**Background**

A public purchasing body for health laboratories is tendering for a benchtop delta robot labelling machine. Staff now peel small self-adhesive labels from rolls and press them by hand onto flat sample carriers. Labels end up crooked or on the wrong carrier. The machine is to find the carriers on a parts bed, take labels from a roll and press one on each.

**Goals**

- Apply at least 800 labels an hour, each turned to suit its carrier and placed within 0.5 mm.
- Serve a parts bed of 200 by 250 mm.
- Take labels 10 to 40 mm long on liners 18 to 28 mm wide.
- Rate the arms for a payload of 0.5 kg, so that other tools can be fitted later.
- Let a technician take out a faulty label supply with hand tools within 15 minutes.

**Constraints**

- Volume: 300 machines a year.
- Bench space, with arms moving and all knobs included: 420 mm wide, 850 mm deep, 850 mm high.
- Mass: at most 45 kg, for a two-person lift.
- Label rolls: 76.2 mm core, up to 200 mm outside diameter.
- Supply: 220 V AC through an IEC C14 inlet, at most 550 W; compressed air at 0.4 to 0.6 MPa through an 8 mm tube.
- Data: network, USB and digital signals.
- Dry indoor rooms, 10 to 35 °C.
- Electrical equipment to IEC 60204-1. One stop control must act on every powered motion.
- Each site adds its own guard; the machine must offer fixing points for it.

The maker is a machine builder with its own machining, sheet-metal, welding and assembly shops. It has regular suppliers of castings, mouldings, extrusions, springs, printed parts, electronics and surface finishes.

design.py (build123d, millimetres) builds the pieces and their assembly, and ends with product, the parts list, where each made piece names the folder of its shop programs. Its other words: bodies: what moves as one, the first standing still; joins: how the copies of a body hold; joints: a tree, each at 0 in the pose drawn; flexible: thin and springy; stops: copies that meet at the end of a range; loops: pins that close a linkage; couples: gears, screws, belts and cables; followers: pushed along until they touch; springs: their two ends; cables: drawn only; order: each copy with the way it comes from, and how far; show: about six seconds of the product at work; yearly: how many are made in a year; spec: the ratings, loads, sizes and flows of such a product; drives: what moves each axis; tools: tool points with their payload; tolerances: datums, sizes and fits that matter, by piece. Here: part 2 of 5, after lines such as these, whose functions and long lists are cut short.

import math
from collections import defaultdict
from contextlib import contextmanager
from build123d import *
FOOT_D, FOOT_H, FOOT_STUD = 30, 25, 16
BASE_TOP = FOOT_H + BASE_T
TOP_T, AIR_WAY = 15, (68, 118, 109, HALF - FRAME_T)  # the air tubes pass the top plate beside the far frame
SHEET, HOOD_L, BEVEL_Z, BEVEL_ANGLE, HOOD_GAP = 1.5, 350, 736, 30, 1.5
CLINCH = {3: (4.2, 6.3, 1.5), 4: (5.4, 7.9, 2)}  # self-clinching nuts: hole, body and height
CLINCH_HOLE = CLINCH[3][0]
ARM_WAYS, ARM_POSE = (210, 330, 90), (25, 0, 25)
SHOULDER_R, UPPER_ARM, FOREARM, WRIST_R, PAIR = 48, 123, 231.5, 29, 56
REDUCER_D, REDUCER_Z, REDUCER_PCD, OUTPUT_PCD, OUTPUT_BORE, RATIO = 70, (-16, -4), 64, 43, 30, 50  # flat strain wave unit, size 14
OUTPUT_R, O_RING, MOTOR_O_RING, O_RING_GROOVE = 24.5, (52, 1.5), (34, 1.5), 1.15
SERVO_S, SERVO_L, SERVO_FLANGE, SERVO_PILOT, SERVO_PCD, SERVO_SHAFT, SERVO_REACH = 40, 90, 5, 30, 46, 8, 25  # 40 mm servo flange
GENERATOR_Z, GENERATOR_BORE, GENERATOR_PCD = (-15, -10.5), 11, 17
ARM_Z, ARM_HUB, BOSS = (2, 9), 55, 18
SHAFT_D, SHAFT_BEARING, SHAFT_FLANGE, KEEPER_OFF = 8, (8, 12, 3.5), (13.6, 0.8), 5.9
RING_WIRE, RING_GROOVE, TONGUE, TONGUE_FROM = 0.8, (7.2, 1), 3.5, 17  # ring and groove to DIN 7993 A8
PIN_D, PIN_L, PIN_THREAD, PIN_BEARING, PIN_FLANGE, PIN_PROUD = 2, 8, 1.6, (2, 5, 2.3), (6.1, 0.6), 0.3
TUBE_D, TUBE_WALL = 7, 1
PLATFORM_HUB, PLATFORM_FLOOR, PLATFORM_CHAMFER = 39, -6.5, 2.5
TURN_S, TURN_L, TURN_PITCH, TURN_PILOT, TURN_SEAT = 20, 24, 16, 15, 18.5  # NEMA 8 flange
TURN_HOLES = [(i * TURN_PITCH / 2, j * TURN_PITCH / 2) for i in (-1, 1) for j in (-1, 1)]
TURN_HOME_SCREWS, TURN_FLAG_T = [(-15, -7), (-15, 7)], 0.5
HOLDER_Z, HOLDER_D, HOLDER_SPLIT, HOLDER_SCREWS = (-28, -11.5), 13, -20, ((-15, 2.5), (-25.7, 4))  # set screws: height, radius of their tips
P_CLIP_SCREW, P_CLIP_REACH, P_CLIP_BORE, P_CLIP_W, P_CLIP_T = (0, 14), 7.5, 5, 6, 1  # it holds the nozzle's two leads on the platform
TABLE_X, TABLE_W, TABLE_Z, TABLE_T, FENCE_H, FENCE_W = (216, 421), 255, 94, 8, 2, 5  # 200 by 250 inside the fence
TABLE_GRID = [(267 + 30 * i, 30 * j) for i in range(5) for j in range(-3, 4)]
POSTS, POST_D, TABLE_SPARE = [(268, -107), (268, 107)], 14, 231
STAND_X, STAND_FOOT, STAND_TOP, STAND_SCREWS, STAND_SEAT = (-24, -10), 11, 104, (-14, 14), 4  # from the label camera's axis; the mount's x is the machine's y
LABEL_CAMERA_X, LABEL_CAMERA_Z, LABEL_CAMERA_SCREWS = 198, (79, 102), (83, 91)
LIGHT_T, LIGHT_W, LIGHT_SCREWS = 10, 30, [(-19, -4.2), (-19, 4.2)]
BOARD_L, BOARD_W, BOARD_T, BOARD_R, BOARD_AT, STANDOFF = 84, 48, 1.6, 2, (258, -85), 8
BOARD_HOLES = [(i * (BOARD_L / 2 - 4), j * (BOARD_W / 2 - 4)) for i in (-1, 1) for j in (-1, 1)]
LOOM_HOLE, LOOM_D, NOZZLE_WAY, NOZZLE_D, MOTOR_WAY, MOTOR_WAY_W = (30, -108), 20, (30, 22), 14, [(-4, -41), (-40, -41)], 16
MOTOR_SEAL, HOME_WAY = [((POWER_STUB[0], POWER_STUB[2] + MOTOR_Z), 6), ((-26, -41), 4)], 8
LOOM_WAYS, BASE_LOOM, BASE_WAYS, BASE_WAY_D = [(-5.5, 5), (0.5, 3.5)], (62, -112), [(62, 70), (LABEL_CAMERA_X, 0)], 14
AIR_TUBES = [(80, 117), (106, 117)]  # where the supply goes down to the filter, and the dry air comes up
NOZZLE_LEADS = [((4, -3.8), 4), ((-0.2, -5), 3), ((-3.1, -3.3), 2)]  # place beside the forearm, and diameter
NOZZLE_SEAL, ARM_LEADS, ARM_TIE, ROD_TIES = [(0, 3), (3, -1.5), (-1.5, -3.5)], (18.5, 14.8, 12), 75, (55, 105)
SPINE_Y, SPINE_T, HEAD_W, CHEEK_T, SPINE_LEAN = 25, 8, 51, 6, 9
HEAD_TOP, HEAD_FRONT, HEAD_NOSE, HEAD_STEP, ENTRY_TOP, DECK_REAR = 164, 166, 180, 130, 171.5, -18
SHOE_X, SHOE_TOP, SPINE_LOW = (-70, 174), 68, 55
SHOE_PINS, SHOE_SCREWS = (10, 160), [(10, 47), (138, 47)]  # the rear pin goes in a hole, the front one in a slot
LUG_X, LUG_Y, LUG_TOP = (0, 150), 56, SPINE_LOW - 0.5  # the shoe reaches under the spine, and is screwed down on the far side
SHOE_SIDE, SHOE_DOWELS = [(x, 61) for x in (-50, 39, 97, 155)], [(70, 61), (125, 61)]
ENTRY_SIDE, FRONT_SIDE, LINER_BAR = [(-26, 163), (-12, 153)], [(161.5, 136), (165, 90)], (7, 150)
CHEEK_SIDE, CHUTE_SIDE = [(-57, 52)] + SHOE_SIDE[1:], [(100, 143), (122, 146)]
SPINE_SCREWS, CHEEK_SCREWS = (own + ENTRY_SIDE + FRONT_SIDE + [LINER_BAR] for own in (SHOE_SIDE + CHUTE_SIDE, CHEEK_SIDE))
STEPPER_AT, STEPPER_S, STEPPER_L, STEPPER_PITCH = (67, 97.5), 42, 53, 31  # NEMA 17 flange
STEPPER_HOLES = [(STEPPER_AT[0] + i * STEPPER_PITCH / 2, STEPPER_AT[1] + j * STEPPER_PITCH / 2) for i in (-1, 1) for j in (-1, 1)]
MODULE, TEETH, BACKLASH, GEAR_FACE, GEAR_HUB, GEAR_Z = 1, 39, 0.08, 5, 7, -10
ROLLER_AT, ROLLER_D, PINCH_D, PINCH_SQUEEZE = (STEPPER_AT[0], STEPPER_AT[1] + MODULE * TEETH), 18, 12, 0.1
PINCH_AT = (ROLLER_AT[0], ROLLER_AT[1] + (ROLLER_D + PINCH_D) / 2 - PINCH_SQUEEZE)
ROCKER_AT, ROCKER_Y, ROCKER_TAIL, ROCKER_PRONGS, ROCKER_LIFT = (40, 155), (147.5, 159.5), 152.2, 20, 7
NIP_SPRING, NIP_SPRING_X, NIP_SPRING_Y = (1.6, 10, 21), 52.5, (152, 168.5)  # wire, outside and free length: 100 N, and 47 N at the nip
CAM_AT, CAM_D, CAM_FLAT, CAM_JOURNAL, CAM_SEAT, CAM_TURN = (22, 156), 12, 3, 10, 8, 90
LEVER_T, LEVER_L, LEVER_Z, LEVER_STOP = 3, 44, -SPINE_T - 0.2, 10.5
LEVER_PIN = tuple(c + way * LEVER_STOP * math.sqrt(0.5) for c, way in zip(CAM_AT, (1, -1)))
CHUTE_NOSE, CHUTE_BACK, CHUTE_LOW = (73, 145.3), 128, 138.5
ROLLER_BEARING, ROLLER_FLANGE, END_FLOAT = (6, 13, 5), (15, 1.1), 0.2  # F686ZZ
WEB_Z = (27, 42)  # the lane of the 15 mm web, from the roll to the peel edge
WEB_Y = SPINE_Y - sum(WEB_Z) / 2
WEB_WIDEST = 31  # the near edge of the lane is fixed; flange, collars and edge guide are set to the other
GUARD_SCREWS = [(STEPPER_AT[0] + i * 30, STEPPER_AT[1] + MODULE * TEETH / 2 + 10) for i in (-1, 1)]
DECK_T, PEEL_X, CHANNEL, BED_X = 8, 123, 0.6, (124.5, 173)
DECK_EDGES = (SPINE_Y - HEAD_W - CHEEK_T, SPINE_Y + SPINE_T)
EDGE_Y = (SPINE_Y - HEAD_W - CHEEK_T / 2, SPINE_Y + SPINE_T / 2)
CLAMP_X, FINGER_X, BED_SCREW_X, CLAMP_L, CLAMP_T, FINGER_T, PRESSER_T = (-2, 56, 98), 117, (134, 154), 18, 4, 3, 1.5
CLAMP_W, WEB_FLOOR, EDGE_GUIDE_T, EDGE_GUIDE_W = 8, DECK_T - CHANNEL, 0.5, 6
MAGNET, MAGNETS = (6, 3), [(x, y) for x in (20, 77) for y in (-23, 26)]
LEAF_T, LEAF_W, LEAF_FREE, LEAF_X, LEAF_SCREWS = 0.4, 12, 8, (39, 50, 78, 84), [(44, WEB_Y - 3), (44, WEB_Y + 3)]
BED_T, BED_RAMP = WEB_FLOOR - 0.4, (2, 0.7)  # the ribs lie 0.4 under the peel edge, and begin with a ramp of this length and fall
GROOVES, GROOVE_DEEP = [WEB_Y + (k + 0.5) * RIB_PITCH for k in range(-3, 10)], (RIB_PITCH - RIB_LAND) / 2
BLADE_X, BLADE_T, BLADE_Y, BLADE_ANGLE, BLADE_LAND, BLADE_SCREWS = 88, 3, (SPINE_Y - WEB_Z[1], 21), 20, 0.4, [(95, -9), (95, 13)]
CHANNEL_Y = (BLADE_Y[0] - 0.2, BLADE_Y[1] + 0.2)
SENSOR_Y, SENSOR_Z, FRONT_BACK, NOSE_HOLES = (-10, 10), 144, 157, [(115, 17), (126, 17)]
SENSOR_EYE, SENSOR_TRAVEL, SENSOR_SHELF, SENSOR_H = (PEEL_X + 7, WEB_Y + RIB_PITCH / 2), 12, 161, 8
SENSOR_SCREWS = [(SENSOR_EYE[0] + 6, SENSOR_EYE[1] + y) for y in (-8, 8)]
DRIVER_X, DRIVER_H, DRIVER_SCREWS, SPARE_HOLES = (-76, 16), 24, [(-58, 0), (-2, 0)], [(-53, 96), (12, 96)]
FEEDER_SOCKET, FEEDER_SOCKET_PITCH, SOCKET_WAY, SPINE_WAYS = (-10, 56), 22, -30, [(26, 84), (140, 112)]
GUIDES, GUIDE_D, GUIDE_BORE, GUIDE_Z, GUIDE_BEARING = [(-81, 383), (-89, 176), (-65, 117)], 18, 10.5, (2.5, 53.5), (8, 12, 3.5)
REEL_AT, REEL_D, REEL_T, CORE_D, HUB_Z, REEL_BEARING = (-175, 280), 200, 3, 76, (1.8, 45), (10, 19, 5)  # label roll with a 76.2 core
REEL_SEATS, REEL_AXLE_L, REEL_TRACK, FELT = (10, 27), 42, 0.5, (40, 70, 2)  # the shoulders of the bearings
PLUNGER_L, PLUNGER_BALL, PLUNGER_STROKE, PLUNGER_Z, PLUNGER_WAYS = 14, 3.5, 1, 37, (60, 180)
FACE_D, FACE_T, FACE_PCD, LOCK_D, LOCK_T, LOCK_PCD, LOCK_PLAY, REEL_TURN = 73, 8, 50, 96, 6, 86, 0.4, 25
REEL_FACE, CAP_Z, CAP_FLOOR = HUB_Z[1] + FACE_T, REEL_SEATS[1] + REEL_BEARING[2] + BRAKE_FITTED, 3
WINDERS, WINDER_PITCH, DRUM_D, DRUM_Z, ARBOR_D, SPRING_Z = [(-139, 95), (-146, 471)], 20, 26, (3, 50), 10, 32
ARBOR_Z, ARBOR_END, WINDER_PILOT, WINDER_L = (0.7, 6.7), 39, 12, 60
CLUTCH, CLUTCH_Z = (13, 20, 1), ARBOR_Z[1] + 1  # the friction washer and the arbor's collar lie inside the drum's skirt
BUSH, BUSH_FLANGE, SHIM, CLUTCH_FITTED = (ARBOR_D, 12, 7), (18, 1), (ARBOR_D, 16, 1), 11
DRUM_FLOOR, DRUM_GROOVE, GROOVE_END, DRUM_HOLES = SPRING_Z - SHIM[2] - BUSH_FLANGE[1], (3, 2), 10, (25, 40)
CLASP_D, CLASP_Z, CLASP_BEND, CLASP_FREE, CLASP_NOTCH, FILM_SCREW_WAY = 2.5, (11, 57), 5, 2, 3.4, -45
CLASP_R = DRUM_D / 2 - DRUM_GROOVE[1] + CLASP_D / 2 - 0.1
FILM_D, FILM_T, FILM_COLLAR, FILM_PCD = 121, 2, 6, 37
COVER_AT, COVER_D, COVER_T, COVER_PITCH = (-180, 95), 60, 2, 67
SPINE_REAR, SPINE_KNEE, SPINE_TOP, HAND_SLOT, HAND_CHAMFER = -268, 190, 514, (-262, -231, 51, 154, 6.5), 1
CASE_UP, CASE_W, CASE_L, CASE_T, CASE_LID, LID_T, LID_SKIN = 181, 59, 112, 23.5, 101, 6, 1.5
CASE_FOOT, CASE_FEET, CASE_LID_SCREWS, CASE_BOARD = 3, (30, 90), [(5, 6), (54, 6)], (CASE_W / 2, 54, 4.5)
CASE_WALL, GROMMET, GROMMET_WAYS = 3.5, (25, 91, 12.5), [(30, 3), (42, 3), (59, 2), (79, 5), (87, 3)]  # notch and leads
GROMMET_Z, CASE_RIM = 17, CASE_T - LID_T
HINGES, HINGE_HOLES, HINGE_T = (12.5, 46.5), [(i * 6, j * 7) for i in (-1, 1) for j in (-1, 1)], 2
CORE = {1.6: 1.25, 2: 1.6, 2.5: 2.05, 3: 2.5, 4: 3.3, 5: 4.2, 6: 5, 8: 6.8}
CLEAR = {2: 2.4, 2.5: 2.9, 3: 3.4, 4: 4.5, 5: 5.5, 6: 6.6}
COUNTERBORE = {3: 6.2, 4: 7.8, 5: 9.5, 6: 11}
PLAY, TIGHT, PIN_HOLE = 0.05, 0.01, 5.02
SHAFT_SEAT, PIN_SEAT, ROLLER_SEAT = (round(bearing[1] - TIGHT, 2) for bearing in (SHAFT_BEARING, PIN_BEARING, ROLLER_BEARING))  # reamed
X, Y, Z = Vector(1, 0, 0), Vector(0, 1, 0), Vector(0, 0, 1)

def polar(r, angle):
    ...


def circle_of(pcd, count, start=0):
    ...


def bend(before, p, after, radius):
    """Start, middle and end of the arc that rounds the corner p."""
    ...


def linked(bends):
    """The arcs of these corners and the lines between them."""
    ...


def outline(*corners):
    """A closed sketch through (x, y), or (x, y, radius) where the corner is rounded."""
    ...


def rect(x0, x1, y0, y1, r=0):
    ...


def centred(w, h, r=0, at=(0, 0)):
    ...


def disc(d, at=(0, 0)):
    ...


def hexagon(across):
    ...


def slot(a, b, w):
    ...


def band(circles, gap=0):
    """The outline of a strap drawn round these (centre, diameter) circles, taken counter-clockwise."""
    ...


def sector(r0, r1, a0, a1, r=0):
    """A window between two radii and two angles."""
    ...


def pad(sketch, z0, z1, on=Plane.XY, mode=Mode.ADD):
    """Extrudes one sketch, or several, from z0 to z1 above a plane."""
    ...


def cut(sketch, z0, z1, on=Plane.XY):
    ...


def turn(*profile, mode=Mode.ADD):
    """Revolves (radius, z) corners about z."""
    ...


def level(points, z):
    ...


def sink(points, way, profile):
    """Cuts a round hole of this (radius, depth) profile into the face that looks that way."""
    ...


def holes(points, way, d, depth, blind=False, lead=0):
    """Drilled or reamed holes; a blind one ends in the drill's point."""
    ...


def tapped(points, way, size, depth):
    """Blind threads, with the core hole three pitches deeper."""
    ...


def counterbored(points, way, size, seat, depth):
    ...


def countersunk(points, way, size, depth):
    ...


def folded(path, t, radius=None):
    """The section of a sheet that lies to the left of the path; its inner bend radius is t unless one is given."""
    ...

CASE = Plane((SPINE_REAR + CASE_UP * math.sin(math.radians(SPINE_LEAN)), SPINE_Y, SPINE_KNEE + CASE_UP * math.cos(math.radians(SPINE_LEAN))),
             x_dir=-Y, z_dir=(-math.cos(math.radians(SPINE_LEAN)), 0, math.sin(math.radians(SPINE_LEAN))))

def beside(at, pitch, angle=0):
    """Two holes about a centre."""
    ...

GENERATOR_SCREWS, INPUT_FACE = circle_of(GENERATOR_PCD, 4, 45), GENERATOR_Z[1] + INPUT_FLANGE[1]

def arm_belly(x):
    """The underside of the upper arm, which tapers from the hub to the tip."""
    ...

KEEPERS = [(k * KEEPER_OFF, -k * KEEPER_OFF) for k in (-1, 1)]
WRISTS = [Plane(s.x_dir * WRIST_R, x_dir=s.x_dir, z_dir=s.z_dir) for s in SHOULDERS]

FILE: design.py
def make_platform():
    half, c = BOSS / 2, PLATFORM_CHAMFER
    with BuildPart() as platform:
        with BuildSketch(Plane.XY.offset(-half)) as plan:
            Circle(PLATFORM_HUB / 2)
            add([rect(0, WRIST_R + half, -half, half).rotate(Axis.Z, a) for a in ARM_WAYS])
            fillet(plan.vertices().filter_by(lambda v: abs(math.hypot(v.X, v.Y) - PLATFORM_HUB / 2) < 0.01 and abs(v.Y) > 0.01), 3.2)
        extrude(amount=BOSS)
        cut(centred(TURN_S + 0.4, TURN_S + 0.4, 3.2), PLATFORM_FLOOR, half)
        holes([(0, 0, PLATFORM_FLOOR)], Z, TURN_PILOT, half)
        holes(level(TURN_HOLES, PLATFORM_FLOOR), Z, 2.2, half)
        tapped(level(TURN_HOME_SCREWS, half), Z, 2, 5)
        tapped([(*P_CLIP_SCREW, half)], Z, 3, 7)
        for wrist in WRISTS:
            cut([outline((half, k * half), (half - c, k * half), (half, k * (half - c))) for k in (-1, 1)], -half, half, wrist)
            for way in (1, -1):
                holes([wrist.from_local_coords((0, 0, way * half))], wrist.z_dir * way, SHAFT_SEAT, half, lead=0.3)
                tapped([wrist.from_local_coords((x, y, way * half)) for x, y in KEEPERS], wrist.z_dir * way, 2, 5)
    return platform.part


def make_nozzle_holder():
    (low, high), r = HOLDER_Z, HOLDER_D / 2
    with BuildPart() as holder:
        turn((4.3, low), (r - 0.3, low), (r, low + 0.3), (r, -23.2), (8, -23.2), (8, -21.6), (r, -21.6), (r, high - 0.3), (r - 0.3, high), (2.8, high), (2.5, high - 0.3),
             (2.5, HOLDER_SPLIT), (4, HOLDER_SPLIT), (4, low + 0.3))
        holes([(0, r, z) for z, _ in HOLDER_SCREWS], Y, 3, r)
    return holder.part


def make_nozzle_flag():
    with BuildPart() as flag:
        pad([disc(HOLDER_D), sector(4, 16.5, 165, 195, 1)], 0, TURN_FLAG_T)
        holes([(0, 0, TURN_FLAG_T)], Z, 5.2, TURN_FLAG_T)
    return flag.part


# Table and label camera

def make_table():
    (rear, front), half, top = TABLE_X, TABLE_W / 2, TABLE_T + FENCE_H
    with BuildPart() as table:
        pad(rect(rear, front, -half, half, 2), 0, top)
        cut(outline((rear + FENCE_W, FENCE_W - half, 6.5), (front, FENCE_W - half), (front, half), (rear + FENCE_W, half)), TABLE_T, top)
        holes(level(TABLE_GRID, TABLE_T), Z, 4, TABLE_T)
        countersunk(level(POSTS + [(TABLE_SPARE, y) for _, y in POSTS], TABLE_T), Z, 5, TABLE_T)
        holes([(TABLE_SPARE, -half, TABLE_T - 1)], -Y, 2, 3, blind=True)
    return table.part


def make_spacer(d, length, thread, depth):
    with BuildPart() as spacer:
        turn((0, 0), (d / 2 - 0.3, 0), (d / 2, 0.3), (d / 2, length - 0.3), (d / 2 - 0.3, length), (0, length))
        tapped([(0, 0, 0)], -Z, thread, depth)
        tapped([(0, 0, length)], Z, thread, depth)
    return spacer.part


def make_table_post():
    return make_spacer(POST_D, TABLE_Z - BASE_TOP, 5, 13)


def make_camera_stand():
    top, half = STAND_TOP - BASE_TOP, (STAND_X[1] - STAND_X[0]) / 2
    with BuildPart() as stand:
        pad(outline((-19, 0), (19, 0), (19, STAND_FOOT), (8, STAND_FOOT, 2.2), (8, top), (-8, top), (-8, STAND_FOOT, 2.2), (-19, STAND_FOOT)), -half, half)
        counterbored([(y, STAND_FOOT, 0) for y in STAND_SCREWS], Y, 4, STAND_SEAT, STAND_FOOT)
        counterbored([(0, z - BASE_TOP, -half) for z in LABEL_CAMERA_SCREWS], -Z, 3, 6, 2 * half)
        tapped([(y, top, x - sum(STAND_X) / 2) for x, y in LIGHT_SCREWS], Y, 3, 7)
    return stand.part


def make_light_block():
    with BuildPart() as block:
        pad(rect(STAND_X[0], 20, -LIGHT_W / 2, LIGHT_W / 2, 2), 0, LIGHT_T)
        sink([(0, 0, LIGHT_T)], Z, [(12.5, 0), (12.5, 4), (7, 4), (7, LIGHT_T)])
        counterbored(level(LIGHT_SCREWS, LIGHT_T), Z, 3, 3.5, LIGHT_T)
    return block.part


# Feeder

CASE_BOLTS = [(p.X, p.Z) for p in (CASE.from_local_coords((0, y, -8)) for y in CASE_FEET)]


def cover_outline(gap):
    """The flush cover's disc, lugs and ears, and with a gap its recess."""
    with BuildSketch() as shape:
        Circle(COVER_D / 2 + gap)
        RectangleRounded(14 + 2 * gap, COVER_PITCH + 12 + 2 * gap, 3 + gap)
        with PolarLocations(COVER_D / 2 - 2, 4, 45):
            RectangleRounded(9 + 2 * gap, 11 + 2 * gap, 2 + gap)
        fillet(shape.vertices().filter_by(lambda v: abs(math.hypot(v.X, v.Y) - COVER_D / 2 - gap) < 0.01 and abs(v.Y) > 0.01), 1.2 - gap)
    return shape.sketch.face()


def make_spine():
    top_rear = SPINE_REAR + (SPINE_TOP - SPINE_KNEE) * math.tan(math.radians(SPINE_LEAN))
    with BuildPart() as spine:
        pad(outline((SPINE_REAR, BASE_TOP, 10), (-117, BASE_TOP, 8), (-107, SPINE_LOW, 8), (HEAD_NOSE, SPINE_LOW), (HEAD_NOSE, HEAD_STEP), (HEAD_FRONT, HEAD_STEP, 3.2),
                    (HEAD_FRONT, HEAD_TOP), (DECK_REAR - 4, HEAD_TOP, 3.2), (DECK_REAR - 4, ENTRY_TOP), (-62, ENTRY_TOP, 6.5), (-62, 450, 20), (-120, SPINE_TOP, 20),
                    (top_rear, SPINE_TOP, 22), (SPINE_REAR, SPINE_KNEE, 60)), -SPINE_T, 0)
        cut(rect(*HAND_SLOT), -SPINE_T, 0)
        chamfer(spine.faces().sort_by(Axis.Z)[-1].inner_wires()[0].edges(), HAND_CHAMFER)
        cut(disc(44, COVER_AT), -SPINE_T, 0)
        cut([cover_outline(0.2).moved(Pos(*COVER_AT)), centred(13, 10, 3, (COVER_AT[0] - COVER_D / 2 - 4, COVER_AT[1]))], -COVER_T, 0)
        cut([rect(COVER_D / 2 - 5, COVER_D / 2 + 4.5, -7, 7, 3.2).moved(Pos(*COVER_AT) * Rot(0, 0, a)) for a in (45, 135, 225, 315)], -2 * COVER_T, 0)
        holes(level(beside(COVER_AT, COVER_PITCH, 90), -COVER_T), Z, 3, SPINE_T - COVER_T)
        holes(level(WINDERS, 0), Z, WINDER_PILOT, SPINE_T)
        countersunk([(*p, 0) for at in WINDERS for p in beside(at, WINDER_PITCH, 90)], Z, 3, SPINE_T)
        holes(level(GUIDES, 0), Z, CLEAR[4], SPINE_T)
        holes([(*REEL_AT, 0)], Z, CLEAR[6], SPINE_T)
        holes([(*STEPPER_AT, 0)], Z, 22, SPINE_T, lead=0.3)
        holes([(*ROLLER_AT, 0)], Z, ROLLER_SEAT, SPINE_T, lead=0.3)
        holes(level(SHOE_DOWELS, 0), Z, 4, SPINE_T, lead=0.3)
        for at, d in ((ROCKER_AT, 5 - TIGHT), (LEVER_PIN, 4 - TIGHT), (CAM_AT, CAM_JOURNAL)):
            holes([(*at, 0)], Z, d, SPINE_T, lead=0.3)
        holes(level(SPINE_WAYS, 0), Z, 9, SPINE_T)  # cable ways
        holes(level(CASE_BOLTS + GUARD_SCREWS + SPARE_HOLES, 0), Z, 3, SPINE_T)
        counterbored(level(SPINE_SCREWS + STEPPER_HOLES, -SPINE_T), -Z, 3, 4, SPINE_T)
        tapped([(x, HEAD_TOP, -SPINE_T / 2) for x in CLAMP_X + BED_SCREW_X], Y, 3, 9)
    return spine.part


def make_spine_cover():
    with BuildPart() as cover:
        pad(cover_outline(0), 0, COVER_T)
        holes(level(circle_of(COVER_PITCH, 2, 90), COVER_T), Z, CLEAR[3], COVER_T)
    return cover.part


def make_cheek():
    low = BASE_TOP + 2
    with BuildPart() as cheek:
        pad(outline((SHOE_X[0], low), (HEAD_NOSE, low), (HEAD_NOSE, HEAD_STEP), (HEAD_FRONT, HEAD_STEP, 3.2), (HEAD_FRONT, HEAD_TOP), (DECK_REAR - 4, HEAD_TOP, 3.2),
                    (DECK_REAR - 4, ENTRY_TOP), (-68, ENTRY_TOP, 2), (-68, 145, 2), (26, 145, 8), (26, SHOE_TOP - 0.5, 3.2), (SHOE_X[0], SHOE_TOP - 0.5)), 0, CHEEK_T)
        cut(rect(38, 97, 72, 121, 5), 0, CHEEK_T)
        counterbored(level(CHEEK_SCREWS, CHEEK_T), Z, 3, 3.2, CHEEK_T)
        holes(level(SHOE_DOWELS, 0), -Z, 4, CHEEK_T, lead=0.3)
        holes([(*ROLLER_AT, 0)], -Z, ROLLER_SEAT, CHEEK_T, lead=0.3)
        sink([(*ROCKER_AT, 0)], -Z, [(2.8, 0), (2.5, 0.3), (2.5, 4)])
        holes(level([(91, 137), (102, 137), (111, 137), (111, 125), (102, 92), (-49, 54)], CHEEK_T), Z, CORE[3], CHEEK_T)
        tapped([(x, HEAD_TOP, CHEEK_T / 2) for x in CLAMP_X + BED_SCREW_X], Y, 3, 9)
    return cheek.part


def side_threads(places):
    """Threads for the screws of spine and cheek, in a block that lies between them."""
    tapped(level(places, 0), -Z, 3, 9)
    tapped(level(places, HEAD_W), Z, 3, 9)


def make_feeder_shoe():
    with BuildPart() as shoe:
        pad(rect(*SHOE_X, BASE_TOP, SHOE_TOP), 0, HEAD_W)
        pad(outline((LUG_X[0] - 8, 0), (LUG_X[0], 0, 6.5), (LUG_X[0], SPINE_Y - LUG_Y, 4), (LUG_X[1], SPINE_Y - LUG_Y, 4), (LUG_X[1], 0, 6.5), (LUG_X[1] + 8, 0), (LUG_X[1] + 8, 1), (LUG_X[0] - 8, 1)),
            -LUG_TOP, -BASE_TOP, Plane.XZ)
        cut([rect(-48, -12, 13, HEAD_W - 9, 6.5), rect(48, 128, 13, HEAD_W - 13, 6.5)], -BASE_TOP - 19, -BASE_TOP, Plane.XZ)
        cut(rect(SOCKET_WAY - 7, SOCKET_WAY + 7, 0, 20), -LUG_TOP, -BASE_TOP, Plane.XZ)  # cable ways
        holes([(SHOE_X[0], FEEDER_SOCKET[1], SPINE_Y - FEEDER_SOCKET[0])], -X, 8, 28)
        tapped(level(SHOE_SIDE, 0), -Z, 3, 9)
        tapped(level(CHEEK_SIDE, HEAD_W), Z, 3, 9)
        for z, way in ((0, -Z), (HEAD_W, Z)):
            holes(level(SHOE_DOWELS, z), way, 4, 8, blind=True, lead=0.3)
        holes([(SHOE_PINS[0], BASE_TOP, SPINE_Y)], -Y, PIN_HOLE, 9, blind=True, lead=0.5)
        cut(slot(*beside((SHOE_PINS[1], SPINE_Y), 3), PIN_HOLE), -BASE_TOP - 9, -BASE_TOP, Plane.XZ)
        holes([(x, LUG_TOP, SPINE_Y - y) for x, y in SHOE_SCREWS], Y, CLEAR[6], LUG_TOP - BASE_TOP)
        tapped([(x, SHOE_TOP, SPINE_Y - y) for x, y in DRIVER_SCREWS], Y, 3, 8)
        tapped([(SHOE_X[0], z, SPINE_Y - y) for y, z in beside(FEEDER_SOCKET, FEEDER_SOCKET_PITCH)], -X, 3, 7)
    return shoe.part


def make_entry_block():
    with BuildPart() as block:
        pad(outline((-68, 147), (-5, 147), (-5, HEAD_TOP - 0.2), (DECK_REAR - 0.2, HEAD_TOP - 0.2), (DECK_REAR - 0.2, ENTRY_TOP), (-68, ENTRY_TOP, 5)), 0, HEAD_W)
        side_threads(ENTRY_SIDE)
        tapped([(-68, 160, 30)], -X, 3, 6)
    return block.part


def make_head_front():
    with BuildPart() as front:
        pad(outline((FRONT_BACK, SHOE_TOP + 0.2), (SHOE_X[1], SHOE_TOP + 0.2), (SHOE_X[1], 108), (HEAD_NOSE, 108), (HEAD_NOSE, HEAD_STEP), (HEAD_FRONT, HEAD_STEP),
                    (HEAD_FRONT, 158), (FRONT_BACK, 158)), 0, HEAD_W)
        for w, x0 in ((CLEAR[3], FRONT_BACK), (COUNTERBORE[3], HEAD_FRONT - 3.2)):
            cut([slot(*beside((SENSOR_Z, SPINE_Y - y), 6), w) for y in SENSOR_Y], x0, HEAD_FRONT, Plane.YZ)
        cut(slot((96, NOSE_HOLES[0][1]), (107, NOSE_HOLES[0][1]), 7), HEAD_FRONT + 2, HEAD_NOSE, Plane.YZ)
        tapped([(HEAD_NOSE, *p) for p in NOSE_HOLES], X, 3, 7)
        side_threads(FRONT_SIDE)
    return front.part


def make_sensor_bracket():
    """It is set for height in the slots of the head front, and the sensor slides under it along the feed. Its coordinates are the machine's."""
    (x, y), travel = SENSOR_EYE, SENSOR_TRAVEL
    with BuildPart() as bracket:
        pad(folded([(FRONT_BACK, SENSOR_Z - 7), (FRONT_BACK, SENSOR_SHELF), (x + 2, SENSOR_SHELF)], SHEET), -SENSOR_Y[1] - 6, 14 - y, Plane.XZ)
        cut([slot((x, y), (x + travel, y), 4)] + [slot((u, v), (u + travel, v), CLEAR[3]) for u, v in SENSOR_SCREWS], SENSOR_SHELF - SHEET, SENSOR_SHELF)
        holes([(FRONT_BACK, v, SENSOR_Z) for v in SENSOR_Y], X, CLINCH_HOLE, SHEET)
    return bracket.part


def make_liner_bar():
    return make_spacer(8, HEAD_W, 3, 9)


def make_pinch_rocker():
    """A spring holds its roller on the liner."""
    (low, high), side, back = ROCKER_Y, 0.3, ROCKER_AT[0] - 5
    notch, nose = PINCH_AT[0] - PINCH_D / 2 - 1.3, PINCH_AT[0] + 4.5
    with BuildPart() as rocker:
        pad(outline((CAM_AT[0] - CAM_D / 2, side), (notch, side), (notch, ROCKER_PRONGS, 2.2), (nose, ROCKER_PRONGS), (nose, WEB_Z[0]), (notch, WEB_Z[0], 2.2), (notch, WEB_Z[1], 2.2),
                    (nose, WEB_Z[1]), (nose, HEAD_W - side), (back, HEAD_W - side), (back, SPINE_T, 2.2), (CAM_AT[0] - CAM_D / 2, SPINE_T)), -high, -low, Plane.XZ)
        cut([rect(0, back, ROCKER_TAIL, high), rect(notch, nose, PINCH_AT[1] + 4, high)], 0, HEAD_W)
        cut(disc(NIP_SPRING[1] + 0.5, (NIP_SPRING_X, sum(WEB_Z) / 2)), -high, -NIP_SPRING_Y[0], Plane.XZ)
        holes([(*ROCKER_AT, side)], -Z, 5.1, HEAD_W, lead=0.3)
        holes([(*PINCH_AT, HEAD_W - side)], Z, 4 - TIGHT, HEAD_W - ROCKER_PRONGS, lead=0.3)
    return rocker.part


def make_release_cam():
    """With its flat down it is clear of the rocker."""
    journal, seat, end = (CAM_JOURNAL - PLAY) / 2, (CAM_SEAT - PLAY) / 2, LEVER_Z - LEVER_T + 0.1
    with BuildPart() as cam:
        turn((0, end), (seat - 0.3, end), (seat, end + 0.3), (seat, LEVER_Z), (journal, LEVER_Z), (journal, 0.05), (CAM_D / 2, 0.05), (CAM_D / 2, SPINE_T), (0, SPINE_T))
        cut(rect(-CAM_D, CAM_D, -CAM_D, -CAM_FLAT), 0.05, SPINE_T)
        cut(rect(-CAM_D, CAM_D, -CAM_D, -CAM_FLAT), end, LEVER_Z)
        tapped([(0, 0, end)], -Z, 4, 7)
    return cam.part


def make_release_lever():
    """It hangs down behind the spine, and a pin in its curved slot stops it at both ends."""
    w, pin, end = 4.4, 4, CAM_TURN / 2 - math.degrees(0.18 / LEVER_STOP)
    with BuildPart() as lever:
        pad(disc(2 * LEVER_STOP + 10), -LEVER_T, 0)
        pad(folded([(0, 0), (-LEVER_L, 0), (-LEVER_L, -18)], LEVER_T), -6, 6, Plane.YZ)
        cut(disc(CAM_SEAT + 0.1) - rect(-pin, pin, -CAM_D, -CAM_FLAT - 0.05), -LEVER_T, 0)
        cut([sector(LEVER_STOP - w / 2, LEVER_STOP + w / 2, -end, end)] + [disc(w, polar(LEVER_STOP, a)) for a in (-end, end)], -LEVER_T, 0)
    return lever.part


def make_liner_chute():
    """It turns the liner's end back from the slit at the peel edge and leads it into the nip."""
    x, y = CHUTE_NOSE
    with BuildPart() as chute:
        pad(outline((x - 1, y, 0.4), (x + 6, CHUTE_LOW), (CHUTE_BACK, CHUTE_LOW), (CHUTE_BACK, HEAD_TOP - 0.2), (PEEL_X + 3, HEAD_TOP - 0.2), (PEEL_X + 3, y + 3.5, 15)), 0, HEAD_W - 0.2)
        tapped(level(CHUTE_SIDE, 0), -Z, 3, 9)
    return chute.part

def make_deck():
    near, far = CHANNEL_Y
    with BuildPart() as deck:
        pad(outline((DECK_REAR, DECK_EDGES[0]), (PEEL_X, DECK_EDGES[0]), (PEEL_X, near), (104, near, 3.2), (104, far, 3.2), (PEEL_X, far), (PEEL_X, DECK_EDGES[1]),
                    (DECK_REAR, DECK_EDGES[1])), 0, DECK_T)
        cut([rect(DECK_REAR, PEEL_X, near, far)] + [centred(CLAMP_L + 0.4, 2 * DECK_T + 8, 0, (x, EDGE_Y[1])) for x in CLAMP_X[::2]], WEB_FLOOR, DECK_T)
        cut(outline((BLADE_X - 0.2, near, 3.2), (PEEL_X, near), (PEEL_X, far), (BLADE_X - 0.2, far, 3.2)), WEB_FLOOR - BLADE_T, DECK_T)
        cut([disc(MAGNET[0] + 0.1, p) for p in MAGNETS], DECK_T - MAGNET[1] - 0.1, DECK_T)
        cut(disc(NIP_SPRING[1] + 0.5, (NIP_SPRING_X, WEB_Y)), 0, NIP_SPRING_Y[1] - HEAD_TOP)
        holes([(x, y, DECK_T) for x in CLAMP_X for y in EDGE_Y], Z, CLEAR[3], DECK_T)
        holes(level(BLADE_SCREWS + [(FINGER_X, y) for y in EDGE_Y], DECK_T), Z, 3, DECK_T)
    return deck.part


def make_peel_blade():
    (near, far), run = BLADE_Y, (BLADE_T - BLADE_LAND) / math.tan(math.radians(BLADE_ANGLE))
    with BuildPart() as blade:
        pad(outline((BLADE_X, near, 3.5), (PEEL_X, near), (PEEL_X, far), (BLADE_X, far, 3.5)), 0, BLADE_T)
        cut(outline((PEEL_X - run, 0), (PEEL_X, 0), (PEEL_X, BLADE_T - BLADE_LAND)), -far, -near, Plane.XZ)
        countersunk(level(BLADE_SCREWS, BLADE_T), Z, 3, BLADE_T)
    return blade.part


def make_presser_plate():
    """It lies between the clamps on four magnets, and is lifted off by its far wing to lay the web in."""
    gaps = [(a + CLAMP_L / 2 + 0.3, b - CLAMP_L / 2 - 0.3) for a, b in zip(CLAMP_X, CLAMP_X[1:])]
    with BuildPart() as plate:
        pad(rect(DECK_REAR + 4, 109, EDGE_Y[0] + CLAMP_W / 2 + 0.3, EDGE_Y[1] - CLAMP_W / 2 - 0.3, 2), 0, PRESSER_T)
        pad([rect(*gap, DECK_EDGES[0], DECK_EDGES[1] + reach, 2) for gap, reach in zip(gaps, (-1, 8))], 0, PRESSER_T)
        cut([rect(8, 34, -16, 16, 3), slot((92, -13), (102, -13), 8), rect(LEAF_X[1] - 1, LEAF_X[3] + 1, WEB_Y - LEAF_W / 2 - 0.5, WEB_Y + LEAF_W / 2 + 0.5, 0.5)], 0, PRESSER_T)
        countersunk(level(LEAF_SCREWS, 0), -Z, 2, PRESSER_T)
    return plate.part


def make_presser_leaf():
    """It reaches down through the presser plate and brakes the web with about 5 N, just ahead of the peel blade."""
    heights = (DECK_T + PRESSER_T, DECK_T + PRESSER_T, WEB_FLOOR - 0.05, WEB_FLOOR + 2)
    with BuildPart() as leaf:
        pad(folded(list(zip(LEAF_X, heights)), LEAF_T, 5 * LEAF_T), -WEB_Y - LEAF_W / 2, LEAF_W / 2 - WEB_Y, Plane.XZ)
        holes(level(LEAF_SCREWS, heights[0] + LEAF_T), Z, CLEAR[2], LEAF_T)
    return leaf.part


def make_edge_guide():
    """It lies in the channel, is slid up to the web's far edge, and two clamps hold its fingers."""
    edge, travel = SPINE_Y - WEB_Z[0] + 0.2, WEB_WIDEST - (WEB_Z[1] - WEB_Z[0])
    with BuildPart() as guide:
        pad(outline((DECK_REAR + 1, edge + 3), (DECK_REAR + 7, edge), (PEEL_X - 1, edge), (PEEL_X - 1, edge + EDGE_GUIDE_W), (DECK_REAR + 1, edge + EDGE_GUIDE_W)), 0, EDGE_GUIDE_T)
        pad([rect(x - CLAMP_L / 2, x + CLAMP_L / 2, edge + 1, DECK_EDGES[1], 1) for x in CLAMP_X[::2]], 0, EDGE_GUIDE_T)
        cut([slot((x, EDGE_Y[1] - travel), (x, EDGE_Y[1]), CLEAR[3]) for x in CLAMP_X[::2]], 0, EDGE_GUIDE_T)
    return guide.part


def make_presser_clamp():
    with BuildPart() as clamp:
        pad(centred(CLAMP_L, CLAMP_W, 1.5), 0, CLAMP_T)
        holes([(0, 0, CLAMP_T)], Z, CLEAR[3], CLAMP_T)
    return clamp.part


def make_web_finger():
    """It reaches over the channel, along y, and keeps the web or the edge guide from lifting at the peel edge."""
    half = [(4.5, -4, 1), (4.5, 4, 1), (3, 4), (3, 19, 1)]
    with BuildPart() as finger:
        pad(outline(*half, *[(-c[0], *c[1:]) for c in half[::-1]]), 0, FINGER_T)
        holes([(0, 0, FINGER_T)], Z, CLEAR[3], FINGER_T)
    return finger.part


def make_pick_bed():
    """The label's glue meets only the knife edges between the V grooves. The sensor looks up through the floor of one groove."""
    (near, far), (run, fall), window = (DECK_EDGES[0] - 1, DECK_EDGES[1] + 1), BED_RAMP, (SENSOR_EYE, (SENSOR_EYE[0] + SENSOR_TRAVEL, SENSOR_EYE[1]))
    with BuildPart() as bed:
        pad(rect(*BED_X, near, far, 1.5), 0, BED_T)
        cut([outline((y - GROOVE_DEEP, BED_T), (y, BED_T - GROOVE_DEEP), (y + GROOVE_DEEP, BED_T)) for y in GROOVES], *BED_X, Plane.YZ)
        cut(outline((BED_X[0], BED_T - fall), (BED_X[0] + run, BED_T), (BED_X[0], BED_T)), -far, -near, Plane.XZ)
        cut(slot(*window, 2.6), 0, BED_T)
        cut(slot(*window, 5), 0, 4)
        counterbored([(x, y, BED_T) for x in BED_SCREW_X for y in EDGE_Y], Z, 3, 3.4, DECK_T)
    return bed.part


GEAR_SCREW_Z = GEAR_FACE + GEAR_HUB / 2
ROLLER_END = GEAR_Z - GEAR_FACE - GEAR_HUB


def make_feed_roller():
    """Knurled between its shoulders but for its end."""
    r, journal, far, near = ROLLER_D / 2, ROLLER_BEARING[0] / 2, ROLLER_FLANGE[1] + END_FLOAT / 2, HEAD_W - ROLLER_FLANGE[1] - END_FLOAT / 2
    with BuildPart() as roller:
        turn((0, ROLLER_END), (2.2, ROLLER_END), (2.49, ROLLER_END + 0.3), (2.49, -5), (journal - 0.3, -5), (journal, -4.7), (journal, far), (4, far), (4, 2.5), (r - 0.5, 2.5), (r, 3),
             (r, HEAD_W - 3), (r - 0.5, HEAD_W - 2.5), (4, HEAD_W - 2.5), (4, near), (journal, near), (journal, HEAD_W + 5.2), (journal - 0.3, HEAD_W + 5.5), (0, HEAD_W + 5.5))
        cut(rect(2, 3, -3, 3), ROLLER_END, ROLLER_END + GEAR_HUB)
    return roller.part


def tooth_ring():
    """Involute teeth of 20 degrees, with a tooth on x."""
    pitch, pressure = MODULE * TEETH / 2, math.radians(20)
    base, tip, root = pitch * math.cos(pressure), pitch + MODULE, pitch - 1.25 * MODULE
    roll = lambda r: math.tan(a := math.acos(min(base / r, 1))) - a
    half = lambda r: math.degrees((math.pi * MODULE / 2 - BACKLASH) / (2 * pitch) + roll(pitch) - roll(r))
    radii, edges = (root, pitch - 0.3 * MODULE, tip), []
    for a in (360 * k / TEETH for k in range(TEETH)):
        rise, fall = ([Vector(*polar(r, a + way * half(r))) for r in radii] for way in (-1, 1))
        edges += [Edge.make_three_point_arc(*rise), Edge.make_line(rise[2], fall[2]), Edge.make_three_point_arc(*fall[::-1]),
                  Edge.make_line(fall[0], Vector(*polar(root, a + 360 / TEETH - half(root))))]
    return Face(Wire(edges))


def make_feed_gear():
    top = GEAR_FACE + GEAR_HUB
    with BuildPart() as gear:
        pad(tooth_ring(), 0, GEAR_FACE)
        turn((0, GEAR_FACE), (8, GEAR_FACE), (8, top - 0.3), (7.7, top), (0, top))
        holes([(0, 0, 0)], -Z, 5, top, lead=0.3)
        holes([(8, 0, GEAR_SCREW_Z)], X, 3, 8)
    return gear.part


def make_gear_guard():
    with BuildPart() as guard:
        pad(slot(STEPPER_AT, ROLLER_AT, 49), -19.5, 0)
        pad(slot(*GUARD_SCREWS, 10), -3, 0)
        cut(slot(STEPPER_AT, ROLLER_AT, 45), -17.5, 0)
        holes(level(GUARD_SCREWS, 0), Z, CLEAR[3], 3)
    return guard.part


def make_guide_axle():
    """The roller slides on with both its bearings."""
    r, shoulder, end = (GUIDE_BEARING[0] - TIGHT) / 2, 4.6, GUIDE_Z[1] + END_FLOAT
    with BuildPart() as axle:
        turn((0, 0), (7, 0), (7, 1.5), (shoulder, 1.5), (shoulder, GUIDE_Z[0]), (r, GUIDE_Z[0]), (r, end - 0.3), (r - 0.3, end), (0, end))
        tapped([(0, 0, 0)], -Z, 4, 10)
        tapped([(0, 0, end)], Z, 4, 10)
    return axle.part


def make_reel_axle():
    """The bearings slide on it, so that the brake's spring reaches the felt."""
    r, foot = (REEL_BEARING[0] - TIGHT) / 2, 3
    with BuildPart() as axle:
        turn((0, 0), (9, 0), (9, foot), (r, foot), (r, REEL_AXLE_L - 0.5), (r - 0.5, REEL_AXLE_L), (0, REEL_AXLE_L))
        tapped([(0, 0, 0)], -Z, 6, 14)
        tapped([(0, 0, REEL_AXLE_L)], Z, 5, 14)
    return axle.part


def make_guide_roller():
    """A sleeve with a bearing seat in each end."""
    r, (z0, z1), seat, w = (GUIDE_D - PLAY) / 2, GUIDE_Z, (GUIDE_BEARING[1] - TIGHT) / 2, GUIDE_BEARING[2]
    with BuildPart() as roller:
        turn((seat + 0.3, z0), (r - 0.3, z0), (r, z0 + 0.3), (r, z1 - 0.3), (r - 0.3, z1), (seat + 0.3, z1), (seat, z1 - 0.3), (seat, z1 - w), (GUIDE_BORE / 2, z1 - w),
             (GUIDE_BORE / 2, z0 + w), (seat, z0 + w), (seat, z0 + 0.3))
    return roller.part


def make_guide_collar():
    r = GUIDE_D / 2
    with BuildPart() as collar:
        turn((r + 0.3, 0), (15.5, 0), (15.5, 1.5), (15, 2), (12, 2), (12, 6.7), (11.7, 7), (r, 7), (r, 0.3))
        holes([(12, 0, 4.5)], X, 3, 6)
    return collar.part


def make_reel_hub():
    """The roll's core slides on over two sprung balls, which grip it with about 12 N each. Its rear face runs on the felt."""
    r, (low, high), seat, (rear, front) = CORE_D / 2, HUB_Z, (REEL_BEARING[1] - TIGHT) / 2, REEL_SEATS
    with BuildPart() as hub:
        turn((seat + 0.5, low), (r - 0.5, low), (r, low + 0.5), (r, high - 1), (r - 1, high), (seat + 0.5, high), (seat, high - 0.5), (seat, front), (8, front), (8, rear), (seat, rear),
             (seat, low + 0.5))
        tapped(level(circle_of(FACE_PCD, 3), high), Z, 4, 11)
        for a in PLUNGER_WAYS:
            tapped([(*polar(r, a), PLUNGER_Z)], Vector(*polar(1, a)), 6, PLUNGER_L + 1)
    return hub.part


def make_reel_face():
    r = FACE_D / 2
    with BuildPart() as face:
        turn((9.3, 0), (r, 0), (r, FACE_T - 0.5), (r - 0.5, FACE_T), (14.5, FACE_T), (14, FACE_T - 0.5), (14, 3), (9.3, 3))
        counterbored(level(circle_of(FACE_PCD, 3), FACE_T), Z, 4, 4.5, FACE_T)
    return face.part


def make_reel_cap():
    """The lock nut in it sets the brake's spring."""
    high = REEL_FACE - CAP_Z
    with BuildPart() as cap:
        turn((CLEAR[5] / 2, 0), (9, 0), (9, high - 0.5), (8.5, high), (6.5, high), (6.5, CAP_FLOOR), (CLEAR[5] / 2, CAP_FLOOR))
    return cap.part


FLANGE_SCREWS = circle_of(LOCK_PCD, 4, 25)[:3]


def make_lock_ring():
    r = (FACE_D + LOCK_PLAY) / 2
    with BuildPart() as ring:
        turn((r + 0.7, 0), (LOCK_D / 2, 0), (LOCK_D / 2, LOCK_T - 0.5), (LOCK_D / 2 - 0.5, LOCK_T), (r, LOCK_T), (r, 2))
        cut([sector(r + 1.5, r + 9, a - 15, a + 15, 2.2) for a in (60, 180, 300)], LOCK_T - 4, LOCK_T)
        holes(level(FLANGE_SCREWS, LOCK_T), Z, 3, LOCK_T)
        holes([(LOCK_D / 2, 0, LOCK_T / 2)], X, 3, LOCK_D / 2 - r + 1)
    return ring.part


def make_flange_collar():
    """It carries the inner flange along the hub, up to the roll."""
    r = (CORE_D + LOCK_PLAY) / 2
    with BuildPart() as collar:
        turn((r + 0.3, 0), (LOCK_D / 2, 0), (LOCK_D / 2, LOCK_T - 0.5), (LOCK_D / 2 - 0.5, LOCK_T), (r, LOCK_T), (r, 0.3))
        holes(level(FLANGE_SCREWS, LOCK_T), Z, 3, LOCK_T)
        holes([(LOCK_D / 2, 0, LOCK_T / 2)], X, 3, LOCK_D / 2 - r + 1)
    return collar.part


def reel_flange(d, t, bore, window, span, start, corner):
    pad(disc(d), 0, t)
    cut([disc(bore)] + [sector(*window, a, a + span, corner) for a in (start, start + 120, start + 240)], 0, t)


def make_reel_flange():
    with BuildPart() as flange:
        reel_flange(REEL_D, REEL_T, CORE_D + 0.5, (53, 81), 88, 75, 9)
        countersunk(level(FLANGE_SCREWS, 0), -Z, 3, REEL_T)
    return flange.part


CLASP_NOTCHES = [disc(CLASP_NOTCH, p) for p in circle_of(2 * CLASP_R + 0.4, 4)]  # the flanges go on with their screws level or upright


def make_film_flange():
    with BuildPart() as flange:
        reel_flange(FILM_D, FILM_T, DRUM_D + 0.3, (24, 45), 88, 70, 4)
        cut(CLASP_NOTCHES, 0, FILM_T)
        countersunk(level(circle_of(FILM_PCD, 2), 0), -Z, 3, FILM_T)
    return flange.part


def make_film_collar():
    r = DRUM_D / 2
    with BuildPart() as collar:
        turn((r + 0.3, 0), (23, 0), (23, FILM_COLLAR - 0.7), (22.3, FILM_COLLAR), (r, FILM_COLLAR), (r, 0.3))
        holes(level(circle_of(FILM_PCD, 2), FILM_COLLAR), Z, 3, FILM_COLLAR)
        holes([(*polar(23, FILM_SCREW_WAY), FILM_COLLAR / 2)], Vector(*polar(1, FILM_SCREW_WAY)), 3, 12)
        cut(CLASP_NOTCHES, 0, FILM_COLLAR)
    return collar.part


def make_winder_arbor():
    r, (low, high) = (ARBOR_D - PLAY) / 2, ARBOR_Z
    with BuildPart() as arbor:
        turn((0, low), (CLUTCH[1] / 2, low), (CLUTCH[1] / 2, high), (r, high), (r, ARBOR_END - 0.5), (r - 0.5, ARBOR_END), (0, ARBOR_END))
        holes([(0, 0, low)], -Z, 6, 12, blind=True, lead=0.3)
        tapped([(0, 0, ARBOR_END)], Z, 5, 14)
        holes([(0, CLUTCH[1] / 2, (low + high) / 2)], Y, 3, CLUTCH[1] / 2)
    return arbor.part


def make_winder_drum():
    """Its skirt covers the clutch, so that the inner flange's collar is clamped on the drum at every width of web."""
    r, (low, high), bore, room = (DRUM_D - PLAY) / 2, DRUM_Z, (BUSH[1] - TIGHT) / 2, BUSH_FLANGE[0] / 2 + 0.3
    (wide, deep), skirt = DRUM_GROOVE, CLUTCH[1] / 2 + 0.3
    with BuildPart() as drum:
        turn((skirt, low), (r, low), (r, high - 0.5), (r - 0.5, high), (room, high), (room, DRUM_FLOOR), (bore, DRUM_FLOOR), (bore, CLUTCH_Z), (skirt, CLUTCH_Z))
        for way in (-1, 1):
            cut(slot((0, GROOVE_END), (0, high), wide), way * (DRUM_D / 2 - deep), way * DRUM_D, Plane.XZ)
        holes([(r, 0, z) for z in DRUM_HOLES], X, CORE[3], r)
    return drum.part


def make_winder_clasp():
    """A hairpin of spring wire. The end of the liner goes under a leg; pulled out, it frees the waste coil."""
    low, high = CLASP_Z
    corners = [Vector(0, y, z) for y, z in ((CLASP_R, low), (CLASP_R, high), (-CLASP_R, high), (-CLASP_R, low))]
    with BuildPart() as clasp:
        path = linked([corners[:1], bend(*corners[:3], CLASP_BEND), bend(*corners[1:], CLASP_BEND), corners[3:]])
        add(Solid.sweep(disc(CLASP_D).moved(Pos(corners[0])), path))
    return clasp.part


CASE_POSTS = [(CASE_BOARD[0] + y, CASE_BOARD[1] + x) for x, y in BOARD_HOLES]
HINGE_SCREWS = [(x + u, CASE_LID + v) for x in HINGES for u, v in HINGE_HOLES]


def make_feeder_case():
    x, y, posts = CASE_BOARD
    with BuildPart() as case:
        pad(rect(0, CASE_W, 0, CASE_L, 1.5), 0, CASE_T)
        pad(rect(0, CASE_FOOT, CASE_FEET[0] - 10, CASE_FEET[1] + 10), -14, 0)
        cut(rect(0, CASE_W, 0, CASE_LID), CASE_RIM, CASE_T)
        cut(centred(BOARD_W + 4, BOARD_L + 4, 3.2, (x, y)), posts, CASE_RIM)
        reach = (BOARD_W / 2 + 2, BOARD_L / 2 + 2, BOARD_W / 2 - 7.5, BOARD_L / 2 - 7.5)
        quarter = [(reach[0], reach[3], 3.2), (reach[2], reach[3], 3), (reach[2], reach[1], 3.2)]
        cut(outline(*[(x + i * u, y + j * v, r) for i, j in ((1, 1), (-1, 1), (-1, -1), (1, -1)) for u, v, r in quarter[::i * j]]), 2, posts)
        cut(rect(20, 40, 0, 12), 14, CASE_RIM)
        holes(level(CASE_POSTS, posts), Z, 3, posts)
        tapped(level(CASE_LID_SCREWS, CASE_RIM), Z, 3, 8)
        tapped([(u, v, CASE_T) for u, v in HINGE_SCREWS if v > CASE_LID], Z, 2, 5)
        holes([(CASE_FOOT, v, -8) for v in CASE_FEET], X, CLEAR[3], CASE_FOOT)
        cut(rect(0, CASE_WALL, *GROMMET[:2]), GROMMET[2], CASE_RIM)
    return case.part


def make_case_lid():
    """Hollowed, it leaves 15.9 above the board: 9.8 for the plugs, and the rest for their wires."""
    start, end = GROMMET[:2]
    with BuildPart() as lid:
        pad(outline((0, 0, 1.5), (CASE_W, 0, 1.5), (CASE_W, CASE_LID - 0.3), (0, CASE_LID - 0.3)), 0, LID_T)
        cut(outline((0, start), (CASE_WALL, start), (CASE_WALL, 12, 3.2), (CASE_W - CASE_WALL, 12, 3.2), (CASE_W - CASE_WALL, end, 3.2), (0, end)), 0, LID_T - LID_SKIN)
        cut(outline((18, 0), (44, 0), (44, 6, 3.2), (18, 6, 3.2)), 0, LID_T / 2)
        holes(level(CASE_LID_SCREWS, LID_T), Z, CLEAR[3], LID_T)
        holes([(u, v, LID_T) for u, v in HINGE_SCREWS if v < CASE_LID], Z, 2, LID_T)
    return lid.part


# Standard parts

STANDARDS = {"Cap": "ISO4762", "Button": "ISO7380", "Countersunk": "ISO10642", "Pan": "ISO7045", "Set": "ISO4026"}
HEADS = {"Cap": {2: (3.8, 2), 3: (5.5, 3), 4: (7, 4), 5: (8.5, 5), 6: (10, 6)}, "Button": {3: (5.7, 1.65), 4: (7.6, 2.2)}, "Pan": {2: (4, 1.6)}}


def make_screw(kind, d, length):
    r, tip = d / 2, 0.12 * d
    across, high = HEADS[kind][d] if kind in HEADS else (0, 0)
    head = {"Cap": [(r, 0), (across / 2, 0), (across / 2, 0.9 * high), (across / 2 - 0.1 * high, high)],
            "Button": [(r, 0), (across / 2, 0), (across / 2, 0.15 * high), (0.34 * across, high, high)],
            "Pan": [(r, 0), (across / 2, 0), (across / 2, high, 0.6 * high)],
            "Countersunk": [(r, r - 1.12 * d), (1.12 * d, 0)], "Set": [(r, 0)]}[kind]
    with BuildPart() as screw:
        turn((0, -length), (r - tip, -length), (r, tip - length), *head, (0, high))
        cut(hexagon({"Cap": 0.8, "Set": 0.5}.get(kind, 0.63) * d), high - 0.42 * d, high)
    return screw.part


def make_nut(d, across, high):
    with BuildPart() as nut:
        pad(hexagon(across), 0, high)
        cut(disc(d), 0, high)
    return nut.part


def make_ring(bore, d, t):
    with BuildPart() as ring:
        turn((bore / 2, 0), (d / 2, 0), (d / 2, t), (bore / 2, t))
    return ring.part


def make_spring(spring, fitted):
    wire, outside, _ = spring
    return make_ring(outside - 2 * wire, outside, fitted)


def make_lock_nut():
    """M5, with a nylon insert."""
    with BuildPart() as nut:
        pad(hexagon(8), 0, 4.7)
        pad(disc(7.6), 4.7, 6.2)
        cut(disc(5), 0, 6.2)
    return nut.part


def make_bush():
    """Its flange stands on z = 0, and its sleeve points down."""
    (bore, d, length), (flange, t) = BUSH, BUSH_FLANGE
    with BuildPart() as bush:
        turn((bore / 2, t - length), (d / 2 - 0.3, t - length), (d / 2, t - length + 0.5), (d / 2, 0), (flange / 2, 0), (flange / 2, t), (bore / 2, t))
    return bush.part


def make_plunger_body():
    """Its nose lies at z = 0, slotted for a key."""
    r, ball = 3, PLUNGER_BALL / 2
    with BuildPart() as body:
        turn((0, -PLUNGER_L), (r - 0.7, -PLUNGER_L), (r, 0.7 - PLUNGER_L), (r, -0.7), (r - 0.7, 0), (math.sqrt(ball ** 2 - (ball - PLUNGER_STROKE) ** 2), 0), (ball + PLAY, -0.5),
             (ball + PLAY, 2 - PLUNGER_L), (0, 2 - PLUNGER_L))
        cut(centred(2 * r, 0.8), -0.6, 0)
    return body.part


def make_plunger_ball():
    with BuildPart() as ball:
        Sphere(PLUNGER_BALL / 2)
    return ball.part


def make_pin(d, length):
    r, c = d / 2, d / 10
    with BuildPart() as pin:
        turn((0, 0), (r - c, 0), (r, c), (r, length - c), (r - c, length), (0, length))
    return pin.part


def make_magnet():
    with BuildPart() as magnet:
        pad(disc(MAGNET[0]), 0, MAGNET[1])
    return magnet.part


def make_clinch_nut(d):
    hole, body, high = CLINCH[d]
    with BuildPart() as nut:
        turn((d / 2, -0.9), (hole / 2, -0.9), (hole / 2, 0), (body / 2, 0), (body / 2, high), (d / 2, high))
    return nut.part


def make_standoff():
    with BuildPart() as standoff:
        pad(hexagon(5.5), 0, STANDOFF)
        pad(disc(3), -6, 0)
        cut(disc(3), 2, STANDOFF)
    return standoff.part


def race(bearing):
    return bearing[0] / 2 + 0.16 * (bearing[1] - bearing[0])


def track(bearing, deep, play=0):
    """The row of balls, where a bearing carries thrust: it runs in a groove of the inner ring."""
    r, middle = race(bearing) + play, bearing[2] / 2
    return [(r, middle - 2 * deep + play), (r - deep, middle - deep + play), (r - deep, middle + deep - play), (r, middle + 2 * deep - play)] if deep else []


def make_inner_ring(bearing, proud=0, deep=0):
    bore, w = bearing[0] / 2, bearing[2] + proud
    with BuildPart() as ring:
        turn((bore, 0), (race(bearing), 0), *track(bearing, deep), (race(bearing), w), (bore, w))
    return ring.part


def make_outer_ring(bearing, flange=None, deep=0):
    """With its shields; a flange lies at the upper end."""
    inner, r, w = race(bearing) + PLAY, bearing[1] / 2, bearing[2]
    shield = (inner + r) / 2
    rim = [(r, w - flange[1]), (flange[0] / 2, w - flange[1]), (flange[0] / 2, w)] if flange else [(r, w)]
    with BuildPart() as ring:
        turn((inner, 0.3), (shield, 0.3), (shield, 0), (r, 0), *rim, (shield, w), (shield, w - 0.3), (inner, w - 0.3), *track(bearing, deep, PLAY)[::-1])
    return ring.part


def make_snap_ring():
    with BuildPart() as ring:
        revolve(disc(RING_WIRE, (SHAFT_D / 2, 0)).moved(Plane.XZ.location), Axis.Z, 330)
    return ring.part


def make_fork_screw():
    """Its shoulder ends at z = 0."""
    r, tip, top = (PIN_D - TIGHT) / 2, -2.5, PIN_L + 2
    with BuildPart() as screw:
        turn((0, tip), (PIN_THREAD / 2 - 0.2, tip), (PIN_THREAD / 2, tip + 0.2), (PIN_THREAD / 2, 0), (r, 0), (r, PIN_L), (2, PIN_L), (2, top - 0.2), (1.8, top), (0, top))
        cut(hexagon(1.5), top - 1, top)
    return screw.part


def make_o_ring(bore, cord):
    with BuildPart() as ring:
        Torus((bore + cord) / 2, cord / 2)
    return ring.part


def make_stud(length):
    """Self-clinching, M4; its head lies flush in the sheet."""
    with BuildPart() as stud:
        turn((0, 0), (2, 0), (2, length - 0.48), (1.55, length), (0, length))
    return stud.part


# Cable fittings

def make_cable_seal(sketch, ways):
    """A slit rubber plug that grips its leads; its hole squeezes it by a tenth."""
    with BuildPart() as seal:
        pad(sketch, 0, 6)
        cut([disc(d, at) for at, d in ways], 0, 6)
    return seal.part


def make_motor_cable_seal():
    return make_cable_seal(slot(*MOTOR_WAY, MOTOR_WAY_W + 1.8), MOTOR_SEAL)


def make_loom_seal():
    return make_cable_seal(disc(LOOM_D + 1.4), [((x, 0), d) for x, d in LOOM_WAYS])


def make_nozzle_cable_seal():
    return make_cable_seal(disc(NOZZLE_D + 1), [(at, d) for at, (_, d) in zip(NOZZLE_SEAL, NOZZLE_LEADS)])


def make_air_tube_seal():
    x0, x1, y0, y1 = AIR_WAY
    return make_cable_seal(rect(x0 - 0.8, x1 + 0.8, y0 - 0.8, y1 + 0.8, 4), [(at, 6) for at in AIR_TUBES])


def make_p_clip():
    """Its screw is the z axis, and the leads pass along x."""
    centre = (P_CLIP_REACH, P_CLIP_T + P_CLIP_BORE / 2)
    with BuildPart() as clip:
        pad([disc(P_CLIP_BORE + 2 * P_CLIP_T, centre), rect(-3.5, P_CLIP_REACH, 0, 2 * P_CLIP_T)], -P_CLIP_W / 2, P_CLIP_W / 2, Plane.YZ)
        cut(disc(P_CLIP_BORE, centre), -P_CLIP_W / 2, P_CLIP_W / 2, Plane.YZ)
        holes([(0, 0, 2 * P_CLIP_T)], Z, 3.2, 2 * P_CLIP_T)
    return clip.part


def make_cable_clip():
    """The leads pass along y."""
    with BuildPart() as clip:
        pad(centred(26, 14, 1), 0, 1)
        pad(outline((-13, 1), (-11.5, 1), (-11.5, 8, 1), (11.5, 8), (11.5, 9.2), (-13, 9.2, 2.2)), -4, 4, Plane.XZ)
    return clip.part


def make_cable_tie(circles):
    with BuildPart() as tie:
        pad(band(circles, 0.8) - band(circles), -1.25, 1.25)
    return tie.part


def make_forearm_tie():
    return make_cable_tie([((0, 0), TUBE_D)] + NOZZLE_LEADS[::-1])


def make_arm_tie():
    """Its x and y are the arm's y and z."""
    low, high = arm_belly(ARM_TIE - 1.25), BOSS / 2
    return make_cable_tie([((low, ARM_Z[0]), 0.04), ((high, ARM_Z[0]), 0.04), ((high, ARM_Z[1]), 0.04), ((0, ARM_LEADS[0]), NOZZLE_LEADS[0][1]), ((low, ARM_Z[1]), 0.04)])


def make_foot():
    r = FOOT_D / 2
    with BuildPart() as foot:
        turn((0, -FOOT_H), (r - 0.6, -FOOT_H, 1.5), (r - 0.6, -16), (r, -16), (r, 0), (4, 0), (4, FOOT_STUD), (0, FOOT_STUD))
    return foot.part


# Bought units of the robot

def make_reducer_housing():
    """Circular spline, and outer ring of the crossed roller bearing."""
    (low, high), r, groove = REDUCER_Z, REDUCER_D / 2 - 0.01, O_RING[0] / 2 - 0.1
    with BuildPart() as housing:
        turn((19, low), (groove, low), (groove, low + O_RING_GROOVE), (groove + 2, low + O_RING_GROOVE), (groove + 2, low), (r, low), (r, high), (27.5, high), (27.5, 0),
             (26.5, 0), (26.5, -2), (OUTPUT_R + PLAY, -2), (OUTPUT_R + PLAY, -10.1), (19, -10.1))
        holes(level(circle_of(REDUCER_PCD, 8), high), Z, CLEAR[3], high - low)
        holes(level(circle_of(REDUCER_PCD, 4, 22.5), low), -Z, 3, 8)
    return housing.part


def make_reducer_output():
    """Flexspline, and inner ring of the crossed roller bearing."""
    with BuildPart() as output:
        turn((18.3, -15.5), (18.9, -15.5), (18.9, -10), (OUTPUT_R, -10), (OUTPUT_R, ARM_Z[0]), (OUTPUT_BORE / 2, ARM_Z[0]), (OUTPUT_BORE / 2, 0), (7, 0), (7, -2), (18.3, -2))
        holes(level(circle_of(OUTPUT_PCD, 12, 15), ARM_Z[0]), Z, 3, 7)
    return output.part


def make_wave_generator():
    (low, high), r, bore = GENERATOR_Z, 18.2, GENERATOR_BORE / 2
    with BuildPart() as generator:
        turn((bore, low), (r, low), (r, high - 0.5), (r - 0.5, high), (bore + 0.3, high), (bore, high - 0.3))
        holes(level(GENERATOR_SCREWS, high), Z, 3, high - low)
    return generator.part


SERVO_BOLTS = circle_of(SERVO_PCD, 2, 135)
